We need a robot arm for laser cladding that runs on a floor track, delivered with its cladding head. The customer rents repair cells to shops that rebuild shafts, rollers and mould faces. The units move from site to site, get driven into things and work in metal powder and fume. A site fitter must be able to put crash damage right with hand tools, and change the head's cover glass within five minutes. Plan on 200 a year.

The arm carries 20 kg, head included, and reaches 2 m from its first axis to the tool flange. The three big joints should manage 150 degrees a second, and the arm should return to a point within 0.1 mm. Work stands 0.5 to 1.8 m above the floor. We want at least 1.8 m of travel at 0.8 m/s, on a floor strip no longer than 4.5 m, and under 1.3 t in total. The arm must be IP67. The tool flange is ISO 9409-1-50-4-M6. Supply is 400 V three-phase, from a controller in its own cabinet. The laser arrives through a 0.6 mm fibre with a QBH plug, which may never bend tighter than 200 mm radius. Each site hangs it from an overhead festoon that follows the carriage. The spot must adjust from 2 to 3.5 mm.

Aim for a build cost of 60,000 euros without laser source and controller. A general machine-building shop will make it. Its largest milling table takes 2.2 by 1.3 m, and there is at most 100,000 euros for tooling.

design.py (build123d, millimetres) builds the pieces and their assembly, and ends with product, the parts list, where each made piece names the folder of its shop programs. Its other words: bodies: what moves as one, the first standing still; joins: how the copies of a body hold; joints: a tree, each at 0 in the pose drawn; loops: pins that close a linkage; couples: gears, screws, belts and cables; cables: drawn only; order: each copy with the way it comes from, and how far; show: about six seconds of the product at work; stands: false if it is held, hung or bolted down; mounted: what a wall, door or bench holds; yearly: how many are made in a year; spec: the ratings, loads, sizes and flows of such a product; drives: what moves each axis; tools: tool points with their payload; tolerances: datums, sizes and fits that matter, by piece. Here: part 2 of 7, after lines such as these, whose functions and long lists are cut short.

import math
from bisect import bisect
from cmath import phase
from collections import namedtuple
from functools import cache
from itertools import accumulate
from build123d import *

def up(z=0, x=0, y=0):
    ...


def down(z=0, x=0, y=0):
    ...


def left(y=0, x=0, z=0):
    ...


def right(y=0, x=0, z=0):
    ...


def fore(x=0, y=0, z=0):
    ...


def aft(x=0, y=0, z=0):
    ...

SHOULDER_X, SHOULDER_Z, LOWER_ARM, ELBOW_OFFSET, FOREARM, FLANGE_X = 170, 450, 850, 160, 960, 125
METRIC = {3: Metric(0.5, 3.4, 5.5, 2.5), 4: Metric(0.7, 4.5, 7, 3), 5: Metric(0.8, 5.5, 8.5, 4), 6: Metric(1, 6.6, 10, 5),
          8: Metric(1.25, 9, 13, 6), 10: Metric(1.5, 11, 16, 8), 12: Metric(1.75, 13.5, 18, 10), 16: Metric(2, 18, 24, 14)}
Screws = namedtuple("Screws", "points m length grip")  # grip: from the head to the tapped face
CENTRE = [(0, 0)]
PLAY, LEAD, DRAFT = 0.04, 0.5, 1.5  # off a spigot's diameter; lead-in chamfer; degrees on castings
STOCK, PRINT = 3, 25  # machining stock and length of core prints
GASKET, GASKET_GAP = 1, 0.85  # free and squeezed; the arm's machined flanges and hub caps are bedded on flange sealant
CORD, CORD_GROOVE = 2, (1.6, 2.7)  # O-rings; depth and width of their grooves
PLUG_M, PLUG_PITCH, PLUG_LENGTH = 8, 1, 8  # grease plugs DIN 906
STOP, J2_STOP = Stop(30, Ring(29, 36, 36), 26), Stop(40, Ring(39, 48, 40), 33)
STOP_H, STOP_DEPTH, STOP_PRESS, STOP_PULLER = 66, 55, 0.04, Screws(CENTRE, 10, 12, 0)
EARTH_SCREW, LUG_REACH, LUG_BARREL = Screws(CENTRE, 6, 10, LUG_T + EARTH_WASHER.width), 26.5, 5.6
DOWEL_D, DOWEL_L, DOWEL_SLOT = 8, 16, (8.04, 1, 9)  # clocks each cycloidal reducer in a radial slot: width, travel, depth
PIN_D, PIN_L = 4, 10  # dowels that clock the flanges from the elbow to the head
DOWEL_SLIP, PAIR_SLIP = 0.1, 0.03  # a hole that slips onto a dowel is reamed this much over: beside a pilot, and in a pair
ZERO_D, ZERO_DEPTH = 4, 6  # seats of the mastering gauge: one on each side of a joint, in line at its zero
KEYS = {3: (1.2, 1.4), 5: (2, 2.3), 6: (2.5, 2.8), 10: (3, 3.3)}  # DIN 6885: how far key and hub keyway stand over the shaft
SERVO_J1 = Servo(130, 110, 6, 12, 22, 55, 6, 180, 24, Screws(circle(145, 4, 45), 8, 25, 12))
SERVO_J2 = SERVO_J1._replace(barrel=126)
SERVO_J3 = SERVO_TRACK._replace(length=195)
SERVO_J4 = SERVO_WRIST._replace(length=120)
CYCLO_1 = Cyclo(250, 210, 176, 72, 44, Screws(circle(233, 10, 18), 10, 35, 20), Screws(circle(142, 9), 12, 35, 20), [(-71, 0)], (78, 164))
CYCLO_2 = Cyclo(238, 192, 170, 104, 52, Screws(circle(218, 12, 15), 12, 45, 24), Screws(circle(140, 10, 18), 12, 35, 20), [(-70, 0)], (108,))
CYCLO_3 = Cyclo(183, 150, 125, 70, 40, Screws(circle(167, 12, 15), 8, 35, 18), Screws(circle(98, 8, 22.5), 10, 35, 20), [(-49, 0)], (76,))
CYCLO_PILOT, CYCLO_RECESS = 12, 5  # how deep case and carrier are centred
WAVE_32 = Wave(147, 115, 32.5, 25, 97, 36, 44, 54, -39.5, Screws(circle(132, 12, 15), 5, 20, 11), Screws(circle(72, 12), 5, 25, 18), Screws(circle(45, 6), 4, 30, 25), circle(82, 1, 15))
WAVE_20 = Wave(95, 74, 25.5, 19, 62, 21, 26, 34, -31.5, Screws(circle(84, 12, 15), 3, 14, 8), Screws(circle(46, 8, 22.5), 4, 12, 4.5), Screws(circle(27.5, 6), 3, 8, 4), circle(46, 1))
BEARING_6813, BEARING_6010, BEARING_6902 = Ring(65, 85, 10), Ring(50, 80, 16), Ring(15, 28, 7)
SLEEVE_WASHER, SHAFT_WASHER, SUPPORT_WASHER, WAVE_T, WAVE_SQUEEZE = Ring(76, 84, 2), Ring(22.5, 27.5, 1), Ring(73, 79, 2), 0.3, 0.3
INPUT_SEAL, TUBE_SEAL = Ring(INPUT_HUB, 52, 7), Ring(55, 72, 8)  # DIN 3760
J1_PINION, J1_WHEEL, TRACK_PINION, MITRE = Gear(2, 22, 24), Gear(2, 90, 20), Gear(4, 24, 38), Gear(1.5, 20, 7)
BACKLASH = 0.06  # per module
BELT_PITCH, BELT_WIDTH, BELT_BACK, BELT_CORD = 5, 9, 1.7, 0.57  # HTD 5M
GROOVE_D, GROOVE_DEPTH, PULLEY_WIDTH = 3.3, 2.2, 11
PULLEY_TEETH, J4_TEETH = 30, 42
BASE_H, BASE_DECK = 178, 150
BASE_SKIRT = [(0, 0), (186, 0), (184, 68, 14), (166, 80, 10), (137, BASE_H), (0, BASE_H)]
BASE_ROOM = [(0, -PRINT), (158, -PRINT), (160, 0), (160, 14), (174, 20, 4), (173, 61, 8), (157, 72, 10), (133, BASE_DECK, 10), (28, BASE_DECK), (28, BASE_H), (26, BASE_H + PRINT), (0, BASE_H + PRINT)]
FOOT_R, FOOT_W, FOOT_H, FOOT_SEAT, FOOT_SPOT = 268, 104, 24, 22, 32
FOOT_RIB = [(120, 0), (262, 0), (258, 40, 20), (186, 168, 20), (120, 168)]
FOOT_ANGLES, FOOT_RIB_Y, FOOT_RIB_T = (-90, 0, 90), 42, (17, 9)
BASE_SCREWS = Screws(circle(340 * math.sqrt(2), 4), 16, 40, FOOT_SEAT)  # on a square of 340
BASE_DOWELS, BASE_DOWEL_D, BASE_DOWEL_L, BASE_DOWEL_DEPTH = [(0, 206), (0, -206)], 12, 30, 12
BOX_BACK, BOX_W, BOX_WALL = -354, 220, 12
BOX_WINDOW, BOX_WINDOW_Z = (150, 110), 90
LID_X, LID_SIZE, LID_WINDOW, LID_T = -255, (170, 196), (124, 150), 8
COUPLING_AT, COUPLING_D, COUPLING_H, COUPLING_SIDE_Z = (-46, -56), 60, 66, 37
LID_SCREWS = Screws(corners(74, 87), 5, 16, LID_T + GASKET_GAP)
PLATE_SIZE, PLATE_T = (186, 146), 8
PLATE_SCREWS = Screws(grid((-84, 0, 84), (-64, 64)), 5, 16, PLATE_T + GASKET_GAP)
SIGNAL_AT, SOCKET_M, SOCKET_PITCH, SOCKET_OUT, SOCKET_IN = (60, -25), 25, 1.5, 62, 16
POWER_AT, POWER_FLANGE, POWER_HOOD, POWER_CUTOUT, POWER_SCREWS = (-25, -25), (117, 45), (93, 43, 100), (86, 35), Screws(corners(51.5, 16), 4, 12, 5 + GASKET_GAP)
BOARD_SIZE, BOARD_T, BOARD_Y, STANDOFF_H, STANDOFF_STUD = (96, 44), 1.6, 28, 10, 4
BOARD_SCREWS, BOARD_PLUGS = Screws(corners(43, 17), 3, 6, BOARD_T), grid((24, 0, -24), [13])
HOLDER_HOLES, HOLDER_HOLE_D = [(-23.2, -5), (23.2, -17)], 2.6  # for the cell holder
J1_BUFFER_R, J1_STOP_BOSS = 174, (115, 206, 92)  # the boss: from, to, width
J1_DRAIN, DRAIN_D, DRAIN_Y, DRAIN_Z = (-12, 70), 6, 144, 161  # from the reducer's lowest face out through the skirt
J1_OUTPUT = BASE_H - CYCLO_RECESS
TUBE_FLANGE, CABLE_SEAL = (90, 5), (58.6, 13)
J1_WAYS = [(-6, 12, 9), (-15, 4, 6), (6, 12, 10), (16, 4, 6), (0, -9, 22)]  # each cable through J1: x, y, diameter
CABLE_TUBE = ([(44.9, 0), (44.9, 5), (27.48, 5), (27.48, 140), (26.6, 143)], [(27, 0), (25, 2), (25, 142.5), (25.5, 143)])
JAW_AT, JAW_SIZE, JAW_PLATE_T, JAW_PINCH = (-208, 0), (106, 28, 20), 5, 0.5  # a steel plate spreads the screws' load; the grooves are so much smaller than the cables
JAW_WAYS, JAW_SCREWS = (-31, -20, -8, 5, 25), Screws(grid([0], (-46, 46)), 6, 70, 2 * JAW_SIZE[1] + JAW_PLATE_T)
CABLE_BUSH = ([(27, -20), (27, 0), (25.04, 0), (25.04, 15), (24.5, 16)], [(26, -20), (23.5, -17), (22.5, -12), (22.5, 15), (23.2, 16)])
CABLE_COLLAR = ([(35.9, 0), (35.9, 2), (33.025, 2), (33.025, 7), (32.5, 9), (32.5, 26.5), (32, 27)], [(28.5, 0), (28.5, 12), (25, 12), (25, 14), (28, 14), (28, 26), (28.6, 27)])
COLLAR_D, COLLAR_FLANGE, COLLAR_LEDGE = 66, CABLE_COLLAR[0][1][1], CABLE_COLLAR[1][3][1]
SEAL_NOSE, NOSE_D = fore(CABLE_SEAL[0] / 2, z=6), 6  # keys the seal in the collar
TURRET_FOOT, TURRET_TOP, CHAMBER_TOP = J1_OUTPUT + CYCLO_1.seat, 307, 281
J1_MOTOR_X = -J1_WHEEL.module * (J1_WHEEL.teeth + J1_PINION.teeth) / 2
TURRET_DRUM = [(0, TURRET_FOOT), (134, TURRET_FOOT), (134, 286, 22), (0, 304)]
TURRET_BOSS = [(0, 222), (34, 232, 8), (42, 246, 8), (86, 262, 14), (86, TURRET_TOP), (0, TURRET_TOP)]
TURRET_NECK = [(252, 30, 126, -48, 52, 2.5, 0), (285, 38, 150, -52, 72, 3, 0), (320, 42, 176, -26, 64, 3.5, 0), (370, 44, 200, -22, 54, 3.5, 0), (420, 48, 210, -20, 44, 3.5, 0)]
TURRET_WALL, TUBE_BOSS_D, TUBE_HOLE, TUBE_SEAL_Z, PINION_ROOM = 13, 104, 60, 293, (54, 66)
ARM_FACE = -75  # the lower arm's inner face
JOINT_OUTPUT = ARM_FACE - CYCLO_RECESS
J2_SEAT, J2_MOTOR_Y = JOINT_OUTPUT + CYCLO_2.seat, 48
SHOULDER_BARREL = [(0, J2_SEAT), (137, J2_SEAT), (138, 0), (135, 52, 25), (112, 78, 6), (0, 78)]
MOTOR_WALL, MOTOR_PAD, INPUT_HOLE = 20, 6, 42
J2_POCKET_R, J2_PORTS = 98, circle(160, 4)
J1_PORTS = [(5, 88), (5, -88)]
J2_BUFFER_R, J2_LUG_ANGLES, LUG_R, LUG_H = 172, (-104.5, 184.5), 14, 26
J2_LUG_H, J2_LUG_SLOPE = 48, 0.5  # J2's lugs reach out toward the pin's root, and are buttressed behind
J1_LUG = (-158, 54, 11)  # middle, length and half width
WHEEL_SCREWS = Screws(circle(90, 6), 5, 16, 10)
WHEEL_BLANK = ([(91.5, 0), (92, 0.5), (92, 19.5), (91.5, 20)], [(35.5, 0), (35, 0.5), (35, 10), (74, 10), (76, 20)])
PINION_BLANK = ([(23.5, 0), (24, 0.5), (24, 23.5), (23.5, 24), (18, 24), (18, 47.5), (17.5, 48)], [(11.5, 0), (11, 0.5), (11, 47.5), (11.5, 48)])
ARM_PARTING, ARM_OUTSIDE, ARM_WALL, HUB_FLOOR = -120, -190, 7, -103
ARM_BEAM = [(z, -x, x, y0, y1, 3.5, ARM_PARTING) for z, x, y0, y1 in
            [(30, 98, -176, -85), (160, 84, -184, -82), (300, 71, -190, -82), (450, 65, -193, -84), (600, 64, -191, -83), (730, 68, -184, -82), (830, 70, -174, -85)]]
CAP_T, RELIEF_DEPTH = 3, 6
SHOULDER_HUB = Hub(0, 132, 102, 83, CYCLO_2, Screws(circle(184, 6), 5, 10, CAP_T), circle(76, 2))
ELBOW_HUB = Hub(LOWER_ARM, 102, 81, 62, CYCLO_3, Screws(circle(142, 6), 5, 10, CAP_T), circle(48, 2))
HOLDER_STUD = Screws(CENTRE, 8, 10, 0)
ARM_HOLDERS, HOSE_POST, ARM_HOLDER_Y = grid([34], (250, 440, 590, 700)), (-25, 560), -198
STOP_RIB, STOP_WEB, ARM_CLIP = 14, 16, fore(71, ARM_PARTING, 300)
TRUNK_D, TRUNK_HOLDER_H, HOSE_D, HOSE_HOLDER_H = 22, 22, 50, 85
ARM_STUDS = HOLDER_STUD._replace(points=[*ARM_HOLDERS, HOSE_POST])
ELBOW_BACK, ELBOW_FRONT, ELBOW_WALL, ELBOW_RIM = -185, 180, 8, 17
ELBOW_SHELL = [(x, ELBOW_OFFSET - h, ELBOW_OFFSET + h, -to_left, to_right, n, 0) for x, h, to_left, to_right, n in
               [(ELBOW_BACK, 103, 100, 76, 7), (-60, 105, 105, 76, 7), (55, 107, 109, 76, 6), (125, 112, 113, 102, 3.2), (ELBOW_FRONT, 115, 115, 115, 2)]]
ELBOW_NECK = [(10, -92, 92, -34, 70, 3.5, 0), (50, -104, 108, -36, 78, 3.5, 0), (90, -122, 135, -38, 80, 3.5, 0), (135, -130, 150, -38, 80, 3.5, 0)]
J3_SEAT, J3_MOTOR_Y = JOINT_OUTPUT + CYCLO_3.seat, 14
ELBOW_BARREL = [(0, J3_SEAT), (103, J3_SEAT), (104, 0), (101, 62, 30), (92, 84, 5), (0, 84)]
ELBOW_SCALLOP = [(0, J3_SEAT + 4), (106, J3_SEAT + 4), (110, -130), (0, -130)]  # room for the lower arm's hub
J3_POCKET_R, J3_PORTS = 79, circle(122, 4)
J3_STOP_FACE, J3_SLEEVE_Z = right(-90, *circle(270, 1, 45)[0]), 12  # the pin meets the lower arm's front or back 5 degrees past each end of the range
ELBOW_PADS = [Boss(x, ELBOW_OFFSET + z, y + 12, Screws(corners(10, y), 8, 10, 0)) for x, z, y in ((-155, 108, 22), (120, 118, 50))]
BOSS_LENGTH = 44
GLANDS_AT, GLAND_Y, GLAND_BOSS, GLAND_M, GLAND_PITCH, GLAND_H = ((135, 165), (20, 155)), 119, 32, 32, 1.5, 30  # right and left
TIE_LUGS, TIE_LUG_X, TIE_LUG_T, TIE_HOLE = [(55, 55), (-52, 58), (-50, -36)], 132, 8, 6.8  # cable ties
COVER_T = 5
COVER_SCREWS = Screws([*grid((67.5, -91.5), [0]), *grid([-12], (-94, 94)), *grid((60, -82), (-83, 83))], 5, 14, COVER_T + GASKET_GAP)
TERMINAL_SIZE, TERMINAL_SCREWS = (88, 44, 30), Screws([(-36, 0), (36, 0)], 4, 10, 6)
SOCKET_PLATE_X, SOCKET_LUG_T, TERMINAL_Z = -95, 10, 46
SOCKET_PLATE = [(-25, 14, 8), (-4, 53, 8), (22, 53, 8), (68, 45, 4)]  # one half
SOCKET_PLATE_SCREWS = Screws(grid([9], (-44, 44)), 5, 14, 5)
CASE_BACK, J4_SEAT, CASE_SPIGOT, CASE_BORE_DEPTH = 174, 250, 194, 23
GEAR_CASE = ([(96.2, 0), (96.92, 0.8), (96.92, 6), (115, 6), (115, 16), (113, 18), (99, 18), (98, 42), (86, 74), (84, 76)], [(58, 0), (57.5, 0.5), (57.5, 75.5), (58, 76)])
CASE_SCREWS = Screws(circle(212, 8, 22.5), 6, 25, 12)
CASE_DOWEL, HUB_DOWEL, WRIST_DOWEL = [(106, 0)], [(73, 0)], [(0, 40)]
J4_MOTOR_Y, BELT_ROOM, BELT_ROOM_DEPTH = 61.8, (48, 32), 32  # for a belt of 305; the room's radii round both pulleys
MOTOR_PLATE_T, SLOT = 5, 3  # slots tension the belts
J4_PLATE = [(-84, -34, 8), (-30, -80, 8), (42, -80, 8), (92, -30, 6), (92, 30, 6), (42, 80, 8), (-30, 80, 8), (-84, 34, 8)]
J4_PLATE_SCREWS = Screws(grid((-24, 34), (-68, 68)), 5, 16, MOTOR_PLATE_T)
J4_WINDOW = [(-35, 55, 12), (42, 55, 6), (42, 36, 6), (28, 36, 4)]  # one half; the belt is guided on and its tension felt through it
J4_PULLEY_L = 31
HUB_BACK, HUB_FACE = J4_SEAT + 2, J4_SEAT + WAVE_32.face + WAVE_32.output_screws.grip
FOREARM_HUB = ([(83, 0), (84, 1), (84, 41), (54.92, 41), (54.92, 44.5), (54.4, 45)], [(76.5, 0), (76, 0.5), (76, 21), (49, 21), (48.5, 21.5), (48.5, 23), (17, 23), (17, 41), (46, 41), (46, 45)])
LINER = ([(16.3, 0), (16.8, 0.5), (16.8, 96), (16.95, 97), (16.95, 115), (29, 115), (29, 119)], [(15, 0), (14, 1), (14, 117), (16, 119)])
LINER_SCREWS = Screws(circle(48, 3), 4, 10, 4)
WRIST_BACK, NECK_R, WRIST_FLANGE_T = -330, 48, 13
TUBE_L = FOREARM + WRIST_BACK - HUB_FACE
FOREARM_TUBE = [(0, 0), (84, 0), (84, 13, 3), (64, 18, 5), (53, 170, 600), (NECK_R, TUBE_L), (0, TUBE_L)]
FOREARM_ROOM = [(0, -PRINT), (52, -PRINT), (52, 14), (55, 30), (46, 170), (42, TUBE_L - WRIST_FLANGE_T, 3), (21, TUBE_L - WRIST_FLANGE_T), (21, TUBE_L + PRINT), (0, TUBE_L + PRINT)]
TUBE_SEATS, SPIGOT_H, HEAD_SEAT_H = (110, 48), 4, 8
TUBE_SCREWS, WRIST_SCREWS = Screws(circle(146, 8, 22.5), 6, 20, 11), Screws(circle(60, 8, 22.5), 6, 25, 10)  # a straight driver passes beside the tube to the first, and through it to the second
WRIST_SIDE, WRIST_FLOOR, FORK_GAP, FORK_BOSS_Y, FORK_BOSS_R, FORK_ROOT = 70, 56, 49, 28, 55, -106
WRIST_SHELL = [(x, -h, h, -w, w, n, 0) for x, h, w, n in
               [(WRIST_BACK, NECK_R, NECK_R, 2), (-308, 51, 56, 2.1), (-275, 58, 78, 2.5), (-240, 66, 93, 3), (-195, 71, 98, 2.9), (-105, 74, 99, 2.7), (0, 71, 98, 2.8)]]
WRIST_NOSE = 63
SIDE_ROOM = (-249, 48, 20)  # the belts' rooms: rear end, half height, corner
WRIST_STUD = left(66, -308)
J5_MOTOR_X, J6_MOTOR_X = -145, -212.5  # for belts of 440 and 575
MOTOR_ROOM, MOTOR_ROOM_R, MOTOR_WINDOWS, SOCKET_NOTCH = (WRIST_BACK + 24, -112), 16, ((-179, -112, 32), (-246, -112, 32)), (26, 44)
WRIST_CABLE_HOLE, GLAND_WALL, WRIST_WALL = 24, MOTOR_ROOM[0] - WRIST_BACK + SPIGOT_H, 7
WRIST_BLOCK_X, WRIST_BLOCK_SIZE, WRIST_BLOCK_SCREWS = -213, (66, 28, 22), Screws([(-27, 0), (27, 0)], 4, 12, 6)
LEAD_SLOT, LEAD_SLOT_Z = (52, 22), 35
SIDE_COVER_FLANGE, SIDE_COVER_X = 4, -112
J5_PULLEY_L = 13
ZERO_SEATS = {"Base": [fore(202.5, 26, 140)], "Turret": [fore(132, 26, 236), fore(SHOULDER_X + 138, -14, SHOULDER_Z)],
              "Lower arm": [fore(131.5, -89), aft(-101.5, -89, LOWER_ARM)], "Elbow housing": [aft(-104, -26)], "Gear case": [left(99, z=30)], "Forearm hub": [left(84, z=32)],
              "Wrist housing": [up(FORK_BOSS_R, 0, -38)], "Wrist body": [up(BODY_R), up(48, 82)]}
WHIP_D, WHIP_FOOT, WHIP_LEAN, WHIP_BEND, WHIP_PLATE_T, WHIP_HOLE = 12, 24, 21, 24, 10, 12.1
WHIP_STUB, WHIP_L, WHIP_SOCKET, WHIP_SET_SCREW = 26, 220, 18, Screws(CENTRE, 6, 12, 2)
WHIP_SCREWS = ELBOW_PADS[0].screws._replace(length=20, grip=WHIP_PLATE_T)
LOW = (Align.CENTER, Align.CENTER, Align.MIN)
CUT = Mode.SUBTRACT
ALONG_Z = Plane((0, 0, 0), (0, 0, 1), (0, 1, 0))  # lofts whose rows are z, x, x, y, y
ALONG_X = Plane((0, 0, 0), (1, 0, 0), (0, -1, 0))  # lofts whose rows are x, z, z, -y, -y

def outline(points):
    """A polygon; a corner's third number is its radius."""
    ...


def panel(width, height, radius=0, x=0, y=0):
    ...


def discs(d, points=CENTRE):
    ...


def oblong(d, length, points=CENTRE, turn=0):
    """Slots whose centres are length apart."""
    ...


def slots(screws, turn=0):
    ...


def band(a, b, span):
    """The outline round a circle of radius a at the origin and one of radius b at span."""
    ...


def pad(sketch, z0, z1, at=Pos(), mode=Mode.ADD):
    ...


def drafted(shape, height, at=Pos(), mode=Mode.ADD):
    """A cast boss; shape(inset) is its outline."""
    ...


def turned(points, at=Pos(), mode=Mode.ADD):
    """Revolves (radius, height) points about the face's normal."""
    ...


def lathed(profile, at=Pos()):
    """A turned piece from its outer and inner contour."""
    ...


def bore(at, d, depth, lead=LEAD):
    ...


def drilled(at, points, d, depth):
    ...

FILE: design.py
def cleared(at, screws, depth=None):
    drilled(at, screws.points, METRIC[screws.m].clear, depth or screws.grip)


def spot_d(screws):
    return math.ceil(METRIC[screws.m].head + 1)


def spotted(at, screws, height):
    """Counterbores or spot faces, whose floor is the face."""
    pad(discs(spot_d(screws), screws.points), 0, height, at, CUT)


def thread_depths(screws):
    """How deep a blind hole is tapped and drilled."""
    lead = 1.5 * METRIC[screws.m].pitch
    thread = math.ceil(screws.length - screws.grip + lead)
    return thread, math.ceil(thread + lead)


def tap_drill(m, pitch=None):
    return round(m - (pitch or METRIC[m].pitch) + 0.001, 1)


def tapped(at, screws, through=0):
    thread, hole = thread_depths(screws)
    drilled(at, screws.points, screws.m, through or thread)
    if not through:
        drilled(at, screws.points, tap_drill(screws.m), hole)


def reamed(at, points, d=PIN_D, depth=PIN_L / 2):
    """Blind holes for dowels."""
    drilled(at, points, d, depth)
    drilled(at, points, d - 0.3, depth + LEAD)


def dowel_slot(unit, inset=0):
    return oblong(DOWEL_SLOT[0] - 2 * inset, DOWEL_SLOT[1], unit.dowel)


def zero_seats(piece):
    for at in ZERO_SEATS[piece]:
        reamed(at, CENTRE, ZERO_D, ZERO_DEPTH)


def ring_seat_d(d):
    """The step at the mouth of a bore, in which an O-ring seals the spigot."""
    return d + 2 * CORD_GROOVE[0]


def keyway_top(shaft, key):
    return shaft / 2 + KEYS[key][1]


def key_top(shaft, key):
    return shaft / 2 + KEYS[key][0]


def key_outline(key, play=0):
    return oblong(key.width - play, key.length - key.width, turn=90)


def key_floor(key):
    return fore(key_top(key.shaft, key.width) - key.width, z=key.z)


def keyseat(key):
    pad(key_outline(key), 0, key.width, key_floor(key), CUT)


def keyway(shaft, key, z0, z1):
    top = keyway_top(shaft, key)
    pad(panel(top, key, x=top / 2), z0, z1, mode=CUT)


def shaft_key(shaft, key, z0, z1):
    top = key_top(shaft, key)
    pad(panel(top, key - 0.02, x=top / 2), z0, z1)


def toothed(gear):
    """Involute teeth of 20 degrees, one of them on +x."""
    pitch = gear.module * gear.teeth / 2
    base, root, tip = pitch * math.cos(math.radians(20)), pitch - 1.25 * gear.module, pitch + 1.05 * gear.module
    involute = lambda r: math.tan(a := math.acos(min(base / r, 1))) - a
    half = lambda r: (math.pi / 2 - BACKLASH) / gear.teeth + involute(pitch) - involute(r) + 0.13 * max(base - r, 0) / r
    start = max(base, root)
    with BuildSketch() as sketch:
        with BuildLine():
            for k in range(gear.teeth):
                spot = lambda r, side, n=k: (r * math.cos(a := 2 * math.pi * n / gear.teeth + side * half(r)), r * math.sin(a))
                for side in (-1, 1):
                    ThreePointArc(spot(start, side), spot((start + tip) / 2, side), spot(tip, side))
                    if start > root:
                        Line(spot(root, side), spot(start, side))
                Line(spot(tip, -1), spot(tip, 1))
                Line(spot(root, 1), spot(root, -1, k + 1))
        make_face()
    return sketch.sketch


def hobbed(gear):
    with BuildSketch() as gaps:
        Circle(gear.module * (gear.teeth / 2 + 2))
        add(toothed(gear), mode=CUT)
    pad(gaps.sketch, 0, gear.width, mode=CUT)


def pulley_r(teeth):
    return round(teeth * BELT_PITCH / 2 / math.pi - BELT_CORD, 2)


def belt_grooves(teeth, z0, z1):
    with BuildSketch() as grooves:
        with PolarLocations(pulley_r(teeth) - GROOVE_DEPTH + GROOVE_D, teeth):
            SlotOverall(2 * GROOVE_D, GROOVE_D)
    pad(grooves.sketch, z0, z1, mode=CUT)


def folded(path, t):
    """The section of a sheet that lies to the left of path, bent at an inner radius of its thickness."""
    ways = [(Vector(b) - Vector(a)).normalized() for a, b in zip(path, path[1:])]
    near, far = [], []
    for p, a, b in zip(path, ways[:1] + ways, ways + ways[-1:]):
        q = Vector(p) + Vector(-a.Y - b.Y, a.X + b.X) * (t / (1 + a.dot(b)))
        turn = a.cross(b).Z
        radii = ([], []) if abs(turn) < 1e-6 else ([2 * t], [t]) if turn > 0 else ([t], [2 * t])
        near.append((*p, *radii[0]))
        far.append((q.X, q.Y, *radii[1]))
    return outline(near + far[::-1])


def section(x, y0, y1, z0, z1, n, mid, slope):
    """A rounded outline across X: n is 2 for an ellipse and more for a fuller one. Both halves lean in from mid by slope."""
    y, half, edges = (y0 + y1) / 2, (y1 - y0) / 2, []
    for high in (z1 - mid, z0 - mid):
        lean = min(slope * abs(high), 0.6 * half)
        turns = [k * math.pi / 400 for k in range(401)]
        rise = [abs(math.sin(t)) ** (2 / n) if 0 < k < 400 else 0 for k, t in enumerate(turns)]
        fine = [Vector(x, y + (half - lean * r) * math.copysign(abs(math.cos(t)) ** (2 / n), math.cos(t)), mid + high * r) for t, r in zip(turns, rise)]
        run = [0, *accumulate((b - a).length for a, b in zip(fine, fine[1:]))]
        spots = [(bisect(run, s := run[-1] * k / 12) - 1, s) for k in range(1, 12)]
        points = [fine[0], *(fine[i] + (fine[i + 1] - fine[i]) * ((s - run[i]) / (run[i + 1] - run[i])) for i, s in spots), fine[-1]]
        ways = [Vector(0, -lean, way * high).normalized() * (run[-1] / 12) for way in (1, -1)]
        edges.append(Edge.make_spline(points, ways, parameters=list(range(13)), scale=False))
    return Wire(edges)


def even(rows, count=14):
    """Rows at even steps, on curves that pass through the given ones and never overshoot them."""
    steps = [b[0] - a[0] for a, b in zip(rows, rows[1:])]
    rates = [[(v - u) / h for u, v in zip(a, b)] for a, b, h in zip(rows, rows[1:], steps)]
    slopes = [rates[0], *([2 * p * q / (p + q) if p * q > 0 else 0 for p, q in zip(a, b)] for a, b in zip(rates, rates[1:])), rates[-1]]
    out = []
    for i in range(count):
        s, k = i * sum(steps) / (count - 1), 0
        while k < len(steps) - 1 and s > steps[k]:
            s, k = s - steps[k], k + 1
        t, h = s / steps[k], steps[k]
        out.append([(1 + 2 * t) * (1 - t) ** 2 * a + t * (1 - t) ** 2 * h * p + t * t * (3 - 2 * t) * b + t * t * (t - 1) * h * q
                    for a, b, p, q in zip(rows[k], rows[k + 1], slopes[k], slopes[k + 1])])
    return out


def flowing(rows, at, wall=0):
    """A smooth cast body through rows (along, from, to, from, to, fullness, parting); with wall, the room inside it."""
    rows = [(r[0], r[1] + wall, r[2] - wall, r[3] + wall, r[4] - wall, *r[5:]) for r in rows]
    return Solid.make_loft([at * section(*r, math.tan(math.radians(DRAFT))) for r in even(rows)])


def blend(builder, radius):
    """Fillets every inside corner of a casting."""
    solid, sides = builder.part.solid(), {}
    for face in solid.faces():
        for edge in face.edges():
            sides.setdefault(edge, []).append(face.normal_at(edge @ 0.5))
    fillet([edge for edge, (a, *b) in sides.items() if b and a.dot(b[0]) < 0.98 and solid.is_inside(edge @ 0.5 + (a - b[0]).normalized() * 0.3)], radius)


def gear_room(unit, motor, motor_y, pocket_r, mouth_y, at):
    """The core of a pitch joint: the reducer's chamber, the way through the wall, and the motor's pocket round its pad."""
    seat, r, wall = JOINT_OUTPUT + unit.seat, unit.pilot / 2 - STOCK, motor_y - MOTOR_WALL
    neck, floor = INPUT_HOLE / 2 - STOCK, motor_y - MOTOR_PAD
    with BuildPart() as core:
        turned([(0, floor), (pocket_r + 2, floor, 5), (pocket_r - 1, mouth_y + PRINT), (0, mouth_y + PRINT)], at)
        pad(panel(motor.square + 2, motor.square + 2, 12), floor, motor_y + STOCK, at, CUT)
        turned([(0, seat - PRINT), (r - 1, seat - PRINT), (r, seat), (r, wall, 3), (neck, wall), (neck, motor_y + 2 * STOCK), (0, motor_y + 2 * STOCK)], at)
    return core.part


def drive_seats(unit, motor, reducer_face, motor_face, ports):
    """The machined seats of a pitch joint."""
    bore(reducer_face, unit.pilot, CYCLO_PILOT + 1, 1)
    tapped(reducer_face, unit.case_screws)
    pad(panel(motor.square + 4, motor.square + 4, 12), 0, 2 * STOCK, motor_face, CUT)
    bore(motor_face, motor.pilot, motor.pilot_h + 1)
    bore(motor_face * up(-motor.pilot_h - 1), INPUT_SEAL.od, INPUT_SEAL.width)
    drilled(motor_face, CENTRE, INPUT_HOLE, MOTOR_WALL)
    tapped(motor_face, motor.screws, MOTOR_WALL)
    drilled(motor_face, ports, PLUG_M, MOTOR_WALL)


# ---- Base
BOX_FACE, LID_FACE, BASE_EARTH = aft(BOX_BACK, z=BOX_WINDOW_Z), up(BASE_H, LID_X), up(BASE_H, -155, 88) * Rot(0, 0, 90)
DRAIN_FACE, JAW_FACE = left(DRAIN_Y, J1_DRAIN[0], DRAIN_Z), up(FOOT_H, *JAW_AT)


@cache
def base_skin():
    with BuildPart() as rib:
        pad(outline(FOOT_RIB), -FOOT_RIB_T[0], FOOT_RIB_T[0], right())
        low, high = FOOT_RIB_T[0] / 2, FOOT_RIB_T[1] / 2
        pad(outline([(-low, 0), (low, 0), (high, BASE_H), (-high, BASE_H)]), 0, FOOT_R, fore(), Mode.INTERSECT)
    with BuildPart() as skin:
        turned(BASE_SKIRT)
        drafted(lambda i: outline([(BOX_BACK, i - BOX_W / 2), (-80, i - BOX_W / 2), (-80, BOX_W / 2 - i), (BOX_BACK, BOX_W / 2 - i)]), BASE_H)
        for angle in FOOT_ANGLES:
            drafted(lambda i: panel(140 - 2 * i, FOOT_W + 6 - 2 * i, 10 - i, x=FOOT_R - 70), FOOT_H, Rot(0, 0, angle))
            for side in (-1, 1):
                add(Rot(0, 0, angle) * Pos(0, side * FOOT_RIB_Y) * rib.part)
        x0, x1, width = J1_STOP_BOSS
        drafted(lambda i: panel(x1 - x0 - 2 * i, width - 2 * i, 8 - i, x=(x0 + x1) / 2), BASE_H)
        blend(skin, 4)
    return skin.part


@cache
def base_core():
    with BuildPart() as core:
        turned(BASE_ROOM)
        front = -100
        pad(panel(BOX_W - 2 * BOX_WALL - 6, BASE_H - 18 - FOOT_H, 8, y=(BASE_H - 18 + FOOT_H) / 2), BOX_BACK + BOX_WALL + 6, front - 40, fore())
        pad(panel(*BOX_WINDOW, 12), BOX_BACK - front, 1, BOX_FACE)
        drafted(lambda i: panel(LID_WINDOW[0] - 2 * i, LID_WINDOW[1] - 2 * i, 14 - i), 20 + PRINT, LID_FACE * up(-20))
    return core.part


def make_base():
    with BuildPart() as base:
        add(base_skin())
        add(base_core(), mode=CUT)
        bore(up(BASE_H), CYCLO_1.output, CYCLO_RECESS)
        bore(up(J1_OUTPUT), *TUBE_FLANGE)
        cleared(up(J1_OUTPUT), CYCLO_1.output_screws)
        spotted(down(J1_OUTPUT - CYCLO_1.output_screws.grip), CYCLO_1.output_screws, 2 * STOCK)
        pad(dowel_slot(CYCLO_1), -DOWEL_SLOT[2], 0, up(J1_OUTPUT), CUT)
        bore(up(BASE_H, J1_BUFFER_R), STOP.d, STOP_DEPTH)
        drilled(up(J1_OUTPUT), [J1_DRAIN], DRAIN_D, J1_OUTPUT - DRAIN_Z)
        drilled(DRAIN_FACE, CENTRE, tap_drill(PLUG_M, PLUG_PITCH), DRAIN_Y - J1_DRAIN[1] + DRAIN_D)
        drilled(DRAIN_FACE, CENTRE, PLUG_M, 2 * PLUG_LENGTH)
        zero_seats("Base")
        cleared(up(FOOT_SEAT), BASE_SCREWS)
        drilled(up(FOOT_H + 1), BASE_SCREWS.points, FOOT_SPOT, FOOT_H + 1 - FOOT_SEAT)
        drilled(up(FOOT_H), BASE_DOWELS, BASE_DOWEL_D, FOOT_H)
        tapped(LID_FACE, LID_SCREWS)
        tapped(BASE_EARTH, EARTH_SCREW)
        tapped(BOX_FACE, PLATE_SCREWS)
        tapped(JAW_FACE, JAW_SCREWS, FOOT_H)
    return base.part


JAW_BACK = right(-JAW_SIZE[1], z=JAW_SIZE[2] / 2) * Rot(0, 0, 90)


def jaw_outline():
    length, height, _ = JAW_SIZE
    with BuildSketch() as sketch:
        add(panel(length, height, y=-height / 2))
        for x, (_, _, d) in zip(JAW_WAYS, J1_WAYS):
            add(discs(d - JAW_PINCH, [(x, 0)]), mode=CUT)
    return sketch.sketch


def make_harness_jaw():
    with BuildPart() as jaw:
        pad(jaw_outline(), 0, JAW_SIZE[2])
        cleared(JAW_BACK, JAW_SCREWS)
    return jaw.part


def make_box_lid():
    with BuildPart() as lid:
        pad(panel(*LID_SIZE, 10), 0, LID_T)
        cleared(up(LID_T), LID_SCREWS)
        tapped(up(LID_T, *COUPLING_AT), HOLDER_STUD, LID_T)
    return lid.part


def make_lid_gasket():
    with BuildPart() as gasket:
        pad(panel(*LID_SIZE, 10), 0, GASKET)
        pad(panel(*LID_WINDOW, 14), 0, GASKET, mode=CUT)
        cleared(up(GASKET), LID_SCREWS)
    return gasket.part


BOARD_POSTS = Screws([(x, y - BOARD_Y) for x, y in BOARD_SCREWS.points], BOARD_SCREWS.m, STANDOFF_STUD, 0)  # seen from inside


def make_connector_plate():
    with BuildPart() as plate:
        pad(panel(*PLATE_SIZE, 8), 0, PLATE_T)
        cleared(up(PLATE_T), PLATE_SCREWS)
        drilled(up(PLATE_T), [SIGNAL_AT], SOCKET_M, PLATE_T)
        pad(panel(*POWER_CUTOUT, 3, *POWER_AT), 0, PLATE_T, mode=CUT)
        tapped(up(PLATE_T, *POWER_AT), POWER_SCREWS, PLATE_T)
        tapped(down(), BOARD_POSTS)
    return plate.part


def make_plate_gasket():
    with BuildPart() as gasket:
        pad(panel(*PLATE_SIZE, 8), 0, GASKET)
        pad(panel(*BOX_WINDOW, 12), 0, GASKET, mode=CUT)
        cleared(up(GASKET), PLATE_SCREWS)
    return gasket.part


def make_battery_board():
    with BuildPart() as board:
        pad(panel(*BOARD_SIZE), 0, BOARD_T)
        drilled(up(BOARD_T), BOARD_SCREWS.points, 3.2, BOARD_T)
        drilled(up(BOARD_T), HOLDER_HOLES, HOLDER_HOLE_D, BOARD_T)
    return board.part


def make_cable_tube():
    with BuildPart() as tube:
        lathed(CABLE_TUBE)
    return tube.part


def make_cable_bush():
    with BuildPart() as bush:
        lathed(CABLE_BUSH)
    return bush.part


COLLAR_HOLE, COLLAR_WALL = up(COLLAR_LEDGE) * SEAL_NOSE * up(4), 6


def make_cable_collar():
    with BuildPart() as collar:
        lathed(CABLE_COLLAR)
        drilled(COLLAR_HOLE, CENTRE, NOSE_D, COLLAR_WALL)
    return collar.part


def make_jaw_plate():
    with BuildPart() as plate:
        pad(panel(JAW_SIZE[2], JAW_SIZE[0], 3), 0, JAW_PLATE_T)
        cleared(up(JAW_PLATE_T), JAW_SCREWS, JAW_PLATE_T)
    return plate.part


def stop_pin_blank(stop):
    r = (stop.d + STOP_PRESS) / 2
    return [(r - 0.6, -STOP_DEPTH), (r, 2 - STOP_DEPTH), (r, STOP_H - 2), (r - 1, STOP_H)], []


def stop_pin(stop):
    with BuildPart() as pin:
        lathed(stop_pin_blank(stop))
        tapped(up(STOP_H), STOP_PULLER)
    return pin.part


def make_stop_pin():
    return stop_pin(STOP)


def make_j2_stop_pin():
    return stop_pin(J2_STOP)


# ---- Turret
J1_FACE, J1_MOTOR_FACE = down(TURRET_FOOT), up(TURRET_TOP, J1_MOTOR_X)
COLLAR_Z = TUBE_SEAL_Z + TUBE_SEAL.width
J2_AXIS = left(0, SHOULDER_X, SHOULDER_Z)
J2_FACE, J2_MOTOR_FACE = right(J2_SEAT, SHOULDER_X, SHOULDER_Z), J2_AXIS * up(J2_MOTOR_Y)


def shoulder_lug(angle):
    """A stop lug of J2; the angle counts from straight up."""
    back, tip, barrel = math.copysign(1, angle), J2_BUFFER_R + LUG_R, SHOULDER_BARREL[2][0]
    at, root = right(0, SHOULDER_X, SHOULDER_Z) * Rot(0, 0, -angle), barrel - 16

    def shape(i):
        flank = lambda r: back * (LUG_R + (tip - r) * J2_LUG_SLOPE - 1.2 * i)
        return outline([(back * (i - LUG_R), root), (flank(root), root), (flank(tip - i), tip - i, 10 - i), (back * (i - LUG_R), tip - i, 10 - i)])

    with BuildPart() as lug:
        for height in (J2_LUG_H, -LUG_H):
            drafted(shape, height, at)
        turned([(0, LUG_H), (barrel + 1, LUG_H), (barrel + 2, J2_LUG_H), (0, J2_LUG_H)], at, CUT)
    return lug.part


@cache
def turret_skin():
    with BuildPart() as shoulder:
        add(flowing(TURRET_NECK, ALONG_Z))
        turned(SHOULDER_BARREL, J2_AXIS)
        blend(shoulder, 6)
    with BuildPart() as skin:
        turned(TURRET_DRUM)
        turned(TURRET_BOSS, up(0, J1_MOTOR_X))
        blend(skin, 6)
        turned([(0, CHAMBER_TOP), (TUBE_BOSS_D / 2, CHAMBER_TOP), (TUBE_BOSS_D / 2, TURRET_TOP - 2, 4), (0, TURRET_TOP + 2)])
        add(shoulder.part)
        add([shoulder_lug(angle) for angle in J2_LUG_ANGLES])
        for side in (1, -1):
            drafted(lambda i: panel(J1_LUG[1] - 2 * i, 48 - 2 * i, 6 - i), side * J1_LUG[2], right(0, J1_LUG[0], TURRET_FOOT + 26))
    return skin.part


@cache
def turret_cores():
    r, neck = CYCLO_1.pilot / 2 - STOCK, TUBE_HOLE / 2
    with BuildPart() as chamber:
        add(flowing(TURRET_NECK, ALONG_Z, TURRET_WALL))
        pad(discs(2 * (J2_POCKET_R + 22)), -100, 100, J2_AXIS, CUT)
        pad(discs(TUBE_BOSS_D + 8), 0, SHOULDER_Z, mode=CUT)
        turned([(0, TURRET_FOOT - PRINT - 4), (r, TURRET_FOOT - PRINT), (r, CHAMBER_TOP, 4), (neck, CHAMBER_TOP), (neck, TURRET_TOP + PRINT), (0, TURRET_TOP + PRINT + 2)])
    return chamber.part, gear_room(CYCLO_2, SERVO_J2, J2_MOTOR_Y, J2_POCKET_R, SHOULDER_BARREL[-1][1], J2_AXIS)


def make_turret():
    with BuildPart() as turret:
        add(turret_skin())
        add(turret_cores(), mode=CUT)
        bore(J1_FACE, CYCLO_1.pilot, CYCLO_PILOT + 1, 1)
        tapped(J1_FACE, CYCLO_1.case_screws)
        bore(down(CHAMBER_TOP), BEARING_6813.od, BEARING_6813.width + SLEEVE_WASHER.width)
        bore(down(TUBE_SEAL_Z), TUBE_SEAL.od, TUBE_SEAL.width + COLLAR_FLANGE)
        bore(down(COLLAR_Z + COLLAR_FLANGE), COLLAR_D, 2 * STOCK)
        zero_seats("Turret")
        bore(J1_MOTOR_FACE, SERVO_J1.pilot, SERVO_J1.pilot_h + 1)
        drilled(J1_MOTOR_FACE, CENTRE, *PINION_ROOM)
        tapped(J1_MOTOR_FACE, SERVO_J1.screws)
        drilled(up(TURRET_TOP), J1_PORTS, PLUG_M, TURRET_TOP - CHAMBER_TOP)
        drive_seats(CYCLO_2, SERVO_J2, J2_FACE, J2_MOTOR_FACE, J2_PORTS)
    return turret.part


def make_centre_gear():
    with BuildPart() as gear:
        lathed(WHEEL_BLANK)
        hobbed(J1_WHEEL)
        cleared(up(WHEEL_SCREWS.grip), WHEEL_SCREWS)
    return gear.part


def make_j1_pinion():
    with BuildPart() as pinion:
        lathed(PINION_BLANK)
        hobbed(J1_PINION)
        keyway(SERVO_J1.shaft, SERVO_J1.key, 0, SERVO_J1.shaft_l)
    return pinion.part


# ---- Lower arm
J2_STOP_FACE = left(ARM_FACE, z=J2_BUFFER_R) * Rot(0, 0, 90)


@cache
def lower_arm_skin():
    with BuildPart() as skin:
        add(flowing(ARM_BEAM, ALONG_Z))
        for hub in (SHOULDER_HUB, ELBOW_HUB):
            turned([(0, ARM_FACE), (hub.r - 1.5, ARM_FACE), (hub.r, ARM_PARTING), (hub.r - 2, -158, 40), (hub.flat, ARM_OUTSIDE), (0, ARM_OUTSIDE)], left(z=hub.z))
        for x, z in ARM_STUDS.points:
            turned([(0, ARM_HOLDER_Y), (12, ARM_HOLDER_Y), (18, ARM_HOLDER_Y + 30), (0, ARM_HOLDER_Y + 30)], left(0, x, z))
        blend(skin, 8)
        turned([(0, 0), (J2_STOP.boss_r - 3, 0), (J2_STOP.boss_r, -16), (0, -16)], J2_STOP_FACE)
        blend(skin, 2)
    return skin.part


def relief(hub):
    """The cast hollow in the middle of a hub's inner face."""
    r, floor = math.hypot(*hub.ports[0]) + 10, JOINT_OUTPUT - RELIEF_DEPTH
    return [(0, floor), (r, floor, 2), (r + 2, ARM_FACE + STOCK), (0, ARM_FACE + STOCK)]


@cache
def lower_arm_core():
    with BuildPart() as core:
        add(flowing(ARM_BEAM, ALONG_Z, ARM_WALL))
        for hub in (SHOULDER_HUB, ELBOW_HUB):
            r = hub.r - ARM_WALL - 2
            pad(discs(2 * hub.r), HUB_FLOOR, ARM_FACE, left(z=hub.z), CUT)
            turned([(0, HUB_FLOOR), (r, HUB_FLOOR, 5), (r, -155, 30), (hub.flat - 4, ARM_OUTSIDE + 14), (hub.mouth, ARM_OUTSIDE + 14), (hub.mouth - 1, ARM_OUTSIDE - PRINT), (0, ARM_OUTSIDE - PRINT)], left(z=hub.z))
        pad(oblong(2 * J2_STOP.boss_r, STOP_WEB, [(STOP_WEB / 2, 0)]), -STOP_DEPTH - ARM_WALL, 0, J2_STOP_FACE, CUT)  # ties the stop pin's socket to the hub
        pad(panel(2 * SHOULDER_HUB.r, STOP_RIB), ARM_FACE - STOP_DEPTH, ARM_FACE, left(z=J2_BUFFER_R), CUT)  # ties J2's socket to both side walls
        pad(discs(22), -20, 0, ARM_CLIP, CUT)
        pad(discs(22, ARM_STUDS.points), -20, 0, right(ARM_HOLDER_Y), CUT)
    return core.part


def make_lower_arm():
    with BuildPart() as arm:
        add(lower_arm_skin())
        add(lower_arm_core(), mode=CUT)
        for hub in (SHOULDER_HUB, ELBOW_HUB):
            screws, seat = hub.unit.output_screws, left(JOINT_OUTPUT, z=hub.z)
            turned(relief(hub), left(z=hub.z), CUT)
            bore(left(ARM_FACE, z=hub.z), hub.unit.output, CYCLO_RECESS)
            cleared(seat, screws)
            spotted(right(JOINT_OUTPUT - screws.grip, z=hub.z), screws, 2 * STOCK)
            pad(dowel_slot(hub.unit), -DOWEL_SLOT[2], 0, seat, CUT)
            drilled(seat, hub.ports, PLUG_M, JOINT_OUTPUT - HUB_FLOOR)
            tapped(right(ARM_OUTSIDE, z=hub.z), hub.cap_screws)
        bore(J2_STOP_FACE, J2_STOP.d, STOP_DEPTH)
        zero_seats("Lower arm")
        tapped(ARM_CLIP * up(LEAD), HOLDER_STUD)
        tapped(right(ARM_HOLDER_Y), ARM_STUDS)
    return arm.part


def hub_cap(hub):
    with BuildPart() as cap:
        Cylinder(hub.flat - 1, CAP_T, align=LOW)
        cleared(up(CAP_T), hub.cap_screws)
    return cap.part


def make_shoulder_cap():
    return hub_cap(SHOULDER_HUB)


def make_elbow_cap():
    return hub_cap(ELBOW_HUB)


# ---- Elbow
J3_FACE, J3_MOTOR_FACE = right(J3_SEAT), left(J3_MOTOR_Y)
CASE_FACE, TIE_FACE, COVER_FACE = fore(ELBOW_FRONT, z=ELBOW_OFFSET), fore(TIE_LUG_X, z=ELBOW_OFFSET), aft(ELBOW_BACK, z=ELBOW_OFFSET)
GLAND_FACES = right(-GLAND_Y, *GLANDS_AT[0]), left(GLAND_Y, *GLANDS_AT[1])
SOCKET_PLATE_FACE, TERMINAL_FACE = aft(SOCKET_PLATE_X, z=ELBOW_OFFSET) * Rot(0, 0, 90), up(SOCKET_PLATE_SCREWS.grip, TERMINAL_Z) * Rot(0, 0, 90)


def rear_outline(inset):
    """The elbow housing's rear end."""
    _, _, top, to_left, to_right, n, _ = ELBOW_SHELL[0]
    half = top - ELBOW_OFFSET - inset
    return Face(Plane((0, 0, 0), (0, 0, 1), (-1, 0, 0)) * section(0, -half, half, inset - to_right, -to_left - inset, n, 0, math.tan(math.radians(DRAFT))))


@cache
def elbow_skin():
    with BuildPart() as skin:
        add(flowing(ELBOW_SHELL, ALONG_X))
        for face in GLAND_FACES:
            turned([(0, 0), (25, 0), (32, -GLAND_BOSS), (0, -GLAND_BOSS)], face)
        blend(skin, 4)
        turned([(0, STOCK), (STOP.boss_r - 3, STOCK), (STOP.boss_r, -STOP_DEPTH - ELBOW_WALL), (0, -STOP_DEPTH - ELBOW_WALL)], J3_STOP_FACE)
        turned(ELBOW_SCALLOP, left(), CUT)
        add(flowing(ELBOW_NECK, ALONG_Z))
        turned(ELBOW_BARREL, left())
        for side in (1, -1):
            for boss in ELBOW_PADS:
                drafted(lambda i: panel(BOSS_LENGTH - 2 * i, 50 - 2 * i, 3), side * boss.half, right(0, boss.x, boss.top + 4 - 25))
    return skin.part


@cache
def elbow_cores():
    with BuildPart() as room:
        add(flowing(ELBOW_SHELL, ALONG_X, ELBOW_WALL))
        pad(panel(300, 300), ELBOW_BACK + 16, ELBOW_FRONT - 22, fore(z=ELBOW_OFFSET), Mode.INTERSECT)
        pad(discs(2 * (ELBOW_SCALLOP[2][0] + ELBOW_WALL)), -150, 150, left(), CUT)
        pad(discs(2 * STOP.boss_r + 4), -STOP_DEPTH - ELBOW_WALL + 1, PRINT, J3_STOP_FACE, CUT)
        for boss in ELBOW_PADS:
            pad(panel(BOSS_LENGTH - 6, 2 * boss.half), -20, 0, up(boss.top, boss.x), CUT)
        for face, lugs, t in ((TIE_FACE, TIE_LUGS, TIE_LUG_T), (SOCKET_PLATE_FACE, SOCKET_PLATE_SCREWS.points, SOCKET_LUG_T)):
            for x, y in lugs:
                pad(panel(70, 22, 10, x=math.hypot(x, y) + 24), -t, 0, face * Rot(0, 0, math.degrees(math.atan2(y, x))), CUT)
        pad(discs(CASE_SPIGOT - 2 * STOCK), -24, PRINT, CASE_FACE)
        pad(rear_outline(ELBOW_RIM), -18, PRINT, COVER_FACE)
    return room.part, gear_room(CYCLO_3, SERVO_J3, J3_MOTOR_Y, J3_POCKET_R, ELBOW_BARREL[-1][1], left())

def make_elbow_housing():
    with BuildPart() as housing:
        add(elbow_skin())
        add(elbow_cores(), mode=CUT)
        drive_seats(CYCLO_3, SERVO_J3, J3_FACE, J3_MOTOR_FACE, J3_PORTS)
        bore(CASE_FACE, CASE_SPIGOT, CASE_BORE_DEPTH)
        tapped(CASE_FACE, CASE_SCREWS)
        reamed(CASE_FACE, CASE_DOWEL)
        zero_seats("Elbow housing")
        tapped(COVER_FACE, COVER_SCREWS)
        drilled(TIE_FACE, TIE_LUGS, TIE_HOLE, TIE_LUG_T)
        tapped(SOCKET_PLATE_FACE, SOCKET_PLATE_SCREWS, SOCKET_LUG_T)
        for face in GLAND_FACES:
            drilled(face, CENTRE, GLAND_M, GLAND_BOSS)
        pad(discs(2 * STOP.boss_r - 2), 0, PRINT, J3_STOP_FACE, CUT)
        bore(J3_STOP_FACE, STOP.d, STOP_DEPTH)
        for boss in ELBOW_PADS:
            pad(panel(BOSS_LENGTH + 4, 2 * boss.half + 4), 0, 2 * STOCK, up(boss.top, boss.x), CUT)
            tapped(up(boss.top, boss.x), boss.screws)
    return housing.part


def make_socket_plate():
    t = SOCKET_PLATE_SCREWS.grip
    with BuildPart() as plate:
        pad(outline(SOCKET_PLATE + [(x, -y, r) for x, y, r in SOCKET_PLATE[::-1]]), 0, t)
        cleared(up(t), SOCKET_PLATE_SCREWS)
        drilled(up(t), CENTRE, GLAND_M, t)
        drilled(TERMINAL_FACE, CENTRE, TRUNK_D + 10, t)
        tapped(TERMINAL_FACE, TERMINAL_SCREWS, t)
    return plate.part


def make_rear_cover():
    with BuildPart() as cover:
        pad(rear_outline(0), 0, COVER_T)
        cleared(up(COVER_T), COVER_SCREWS)
    return cover.part


def make_rear_gasket():
    with BuildPart() as gasket:
        pad(rear_outline(0), 0, GASKET)
        pad(rear_outline(ELBOW_RIM), 0, GASKET, mode=CUT)
        cleared(up(GASKET), COVER_SCREWS)
    return gasket.part


def whip_axis(along):
    """A place on the whip, so far beyond the stub's bend."""
    return Pos(WHIP_BEND, 0, WHIP_FOOT) * Rot(0, WHIP_LEAN, 0) * Pos(-WHIP_BEND, 0, along)


def make_whip_stub():
    with BuildPart() as stub:
        with BuildLine():
            Line((0, 0, 0), (0, 0, WHIP_FOOT))
            TangentArc((0, 0, WHIP_FOOT), whip_axis(0).position, tangent=(0, 0, 1))
            Line(whip_axis(0).position, whip_axis(WHIP_STUB).position)
        with BuildSketch():
            Circle(WHIP_D / 2)
        sweep()
    return stub.part


def make_fibre_whip():
    with BuildPart() as whip:
        Cylinder(WHIP_D / 2, WHIP_L, align=LOW)
    return whip.part


def make_whip_foot():
    with BuildPart() as foot:
        pad(panel(BOSS_LENGTH, 2 * ELBOW_PADS[0].half, 6), 0, WHIP_PLATE_T)
        cleared(up(WHIP_PLATE_T), WHIP_SCREWS)
        drilled(up(WHIP_PLATE_T), CENTRE, WHIP_HOLE, WHIP_PLATE_T)
    return foot.part


# ---- J4 and forearm
def make_gear_case():
    with BuildPart() as case:
        lathed(GEAR_CASE)
        cleared(up(ELBOW_FRONT - CASE_BACK + CASE_SCREWS.grip), CASE_SCREWS)
        tapped(up(J4_SEAT - CASE_BACK), WAVE_32.case_screws)
        pad(band(*BELT_ROOM, J4_MOTOR_Y), 0, BELT_ROOM_DEPTH, mode=CUT)
        drilled(down(ELBOW_FRONT - CASE_BACK), CASE_DOWEL, PIN_D, CASE_SCREWS.grip)
        zero_seats("Gear case")
        tapped(down(), J4_PLATE_SCREWS)
    return case.part


def make_j4_motor_plate():
    with BuildPart() as plate:
        pad(outline(J4_PLATE), 0, MOTOR_PLATE_T)
        pad(slots(J4_PLATE_SCREWS), 0, MOTOR_PLATE_T, mode=CUT)
        pad(outline(J4_WINDOW + [(x, -y, r) for x, y, r in J4_WINDOW[::-1]]), 0, MOTOR_PLATE_T, mode=CUT)
        drilled(up(MOTOR_PLATE_T, J4_MOTOR_Y), CENTRE, SERVO_J4.pilot + 0.4, MOTOR_PLATE_T)
        tapped(up(MOTOR_PLATE_T, J4_MOTOR_Y), SERVO_J4.screws, MOTOR_PLATE_T)
    return plate.part


def pulley_blank(teeth, unit, length):
    """From the toothed end; the other end is centred on the reducer's input."""
    r, seat, heads = pulley_r(teeth), length - 5, length - 5 - unit.input_screws.grip
    hub, end, hole = r - GROOVE_DEPTH - 0.3, unit.end / 2, unit.bore / 2
    mouth = [(end + 0.5, 0), (end + 0.5, heads), (hole, heads)] if heads else [(hole, 0)]
    return [(r, 0), (r, PULLEY_WIDTH), (hub, PULLEY_WIDTH), (hub, length)], mouth + [(hole, seat), (end, seat), (end, length - LEAD), (end + LEAD, length)]


def reducer_pulley(teeth, unit, length):
    with BuildPart() as pulley:
        lathed(pulley_blank(teeth, unit, length))
        belt_grooves(teeth, 0, PULLEY_WIDTH)
        cleared(up(length), unit.input_screws, length)
    return pulley.part


def make_j4_pulley():
    return reducer_pulley(J4_TEETH, WAVE_32, J4_PULLEY_L)


def make_j5_pulley():
    return reducer_pulley(PULLEY_TEETH, WAVE_20, J5_PULLEY_L)


def make_forearm_hub():
    with BuildPart() as hub:
        lathed(FOREARM_HUB)
        cleared(up(HUB_FACE - HUB_BACK), WAVE_32.output_screws)
        tapped(up(HUB_FACE - HUB_BACK), TUBE_SCREWS)
        tapped(up(HUB_FACE - HUB_BACK), LINER_SCREWS)
        drilled(up(HUB_FACE - HUB_BACK), WAVE_32.dowel, PIN_D + DOWEL_SLIP, WAVE_32.output_screws.grip)
        reamed(up(HUB_FACE - HUB_BACK), HUB_DOWEL)
        zero_seats("Forearm hub")
    return hub.part


def make_cable_liner():
    with BuildPart() as liner:
        lathed(LINER)
        cleared(up(LINER[0][-1][1]), LINER_SCREWS)
    return liner.part


TUBE_HEADS = up(TUBE_SCREWS.grip), down(TUBE_L - WRIST_SCREWS.grip)


def head_seat_r(screws, side=-1):
    """The inner or outer edge of the ring on which the screws' heads sit."""
    return math.hypot(*screws.points[0]) + side * spot_d(screws) / 2


@cache
def forearm_skin():
    with BuildPart() as skin:
        turned(FOREARM_TUBE)
    return skin.part


def make_forearm_tube():
    with BuildPart() as tube:
        add(forearm_skin())
        turned(FOREARM_ROOM, mode=CUT)
        reamed(down(), HUB_DOWEL, depth=PIN_L / 2 + 1)
        reamed(up(TUBE_L), WRIST_DOWEL, depth=PIN_L / 2 + 1)
        for face, d, heads, screws in zip((down(), up(TUBE_L)), TUBE_SEATS, TUBE_HEADS, (TUBE_SCREWS, WRIST_SCREWS)):
            bore(face, d, SPIGOT_H + 1)
            cleared(heads, screws)
        r = head_seat_r(TUBE_SCREWS)
        turned([(r, 0), (r + 30, 0), (r + 30, HEAD_SEAT_H), (r, HEAD_SEAT_H)], TUBE_HEADS[0], CUT)
        pad(discs(2 * head_seat_r(WRIST_SCREWS, 1)), 0, HEAD_SEAT_H, TUBE_HEADS[1], CUT)
        drilled(up(TUBE_L), CENTRE, TUBE_SEATS[1], WRIST_FLANGE_T)
    return tube.part


# ---- Wrist
@cache
def wrist_shell():
    """The wrist's flowing body between its two covers."""
    x, _, h, _, w, n, _ = WRIST_SHELL[-1]
    nose = []
    for angle in range(14, 85, 14):
        run, f = math.sin(math.radians(angle)), math.cos(math.radians(angle))
        half = w * (1 - 1.3 * (1 - f) ** 6)
        nose.append((x + WRIST_NOSE * run, -h * f, h * f, -half, half, n, 0))
    with BuildPart() as shell:
        add(Solid.make_loft([ALONG_X * section(*r, math.tan(math.radians(DRAFT))) for r in even(WRIST_SHELL, 20) + nose]))
        pad(panel(-3 * WRIST_BACK, 3 * h), -WRIST_SIDE, WRIST_SIDE, left(), Mode.INTERSECT)
    return shell.part


def cover_outline(length=1, width=1):
    """The rim of a side cover, or a level of its dome."""
    rim = wrist_shell().faces().filter_by(GeomType.PLANE).sort_by(Axis.Y)[0].outer_wire()
    points = [rim @ (k / 48) for k in range(48)]
    points.sort(key=lambda p: math.atan2(p.Z, p.X - SIDE_COVER_X))
    return Face(Wire([Edge.make_spline([Vector(SIDE_COVER_X + (p.X - SIDE_COVER_X) * length, p.Z * width) for p in points], periodic=True, parameters=list(range(len(points) + 1)))]))


def side_room(inset=0):
    """A belt's room in the wrist housing."""
    x, r, corner = SIDE_ROOM[0] + inset, SIDE_ROOM[1] - inset, SIDE_ROOM[2] - inset
    with BuildSketch() as sketch:
        with BuildLine():
            FilletPolyline((0, r), (x, r), (x, -r), (0, -r), radius=corner)
            ThreePointArc((0, -r), (r, 0), (0, r))
        make_face()
    return sketch.sketch


WRIST_FACE, WRIST_GLAND_FACE, WRIST_BLOCK_FACE = aft(WRIST_BACK), aft(WRIST_BACK - SPIGOT_H), left(WRIST_FLOOR, WRIST_BLOCK_X)
J5_PLATE_FACE, J6_PLATE_FACE = left(WRIST_FLOOR, J5_MOTOR_X), right(-WRIST_FLOOR, J6_MOTOR_X)


@cache
def wrist_skin():
    with BuildPart() as skin:
        add(wrist_shell())
        turned([(0, 0), (11, 0), (14, -20), (0, -20)], WRIST_STUD)
    return skin.part


@cache
def wrist_cores():
    with BuildPart() as gap:
        pad(panel(200, 2 * FORK_GAP, 10, x=FORK_ROOT + 100), -90, 90)
        for side in (left(), right()):
            turned([(0, FORK_BOSS_Y), (FORK_BOSS_R, FORK_BOSS_Y, 3), (FORK_BOSS_R, FORK_GAP), (0, FORK_GAP)], side, CUT)
    with BuildPart() as room:
        add(flowing(WRIST_SHELL, ALONG_X, WRIST_WALL))
        back, front = MOTOR_ROOM
        pad(outline([(back, -FORK_GAP, MOTOR_ROOM_R), (front, -FORK_GAP), (front, FORK_GAP), (back, FORK_GAP, MOTOR_ROOM_R)]), -100, 100, mode=Mode.INTERSECT)
        pad(discs(22), -20, 0, WRIST_STUD, CUT)
        for side, x, (x0, x1, half) in zip((-1, 1), (J5_MOTOR_X, J6_MOTOR_X), MOTOR_WINDOWS):
            start, height = right(-side * (FORK_GAP - 1)), side * (WRIST_SIDE + PRINT - FORK_GAP)
            drafted(lambda i: panel(x1 - x0 - 1 - 2 * i, 2 * (half - i), 4 - i, x=(x0 + x1) / 2), height, start)
            drafted(lambda i: panel(SOCKET_NOTCH[0] - 2 * i, SOCKET_NOTCH[1] - 2 * i, 4 - i, x, side * SOCKET_NOTCH[1] / 2), height, start)
        for z in (-LEAD_SLOT_Z, LEAD_SLOT_Z):
            pad(panel(*LEAD_SLOT, 6, y=z), FORK_GAP - WRIST_FLOOR - 1, STOCK + 1, WRIST_BLOCK_FACE)
        pad(discs(WRIST_CABLE_HOLE), -GLAND_WALL, PRINT, WRIST_FACE)
    return gap.part, room.part
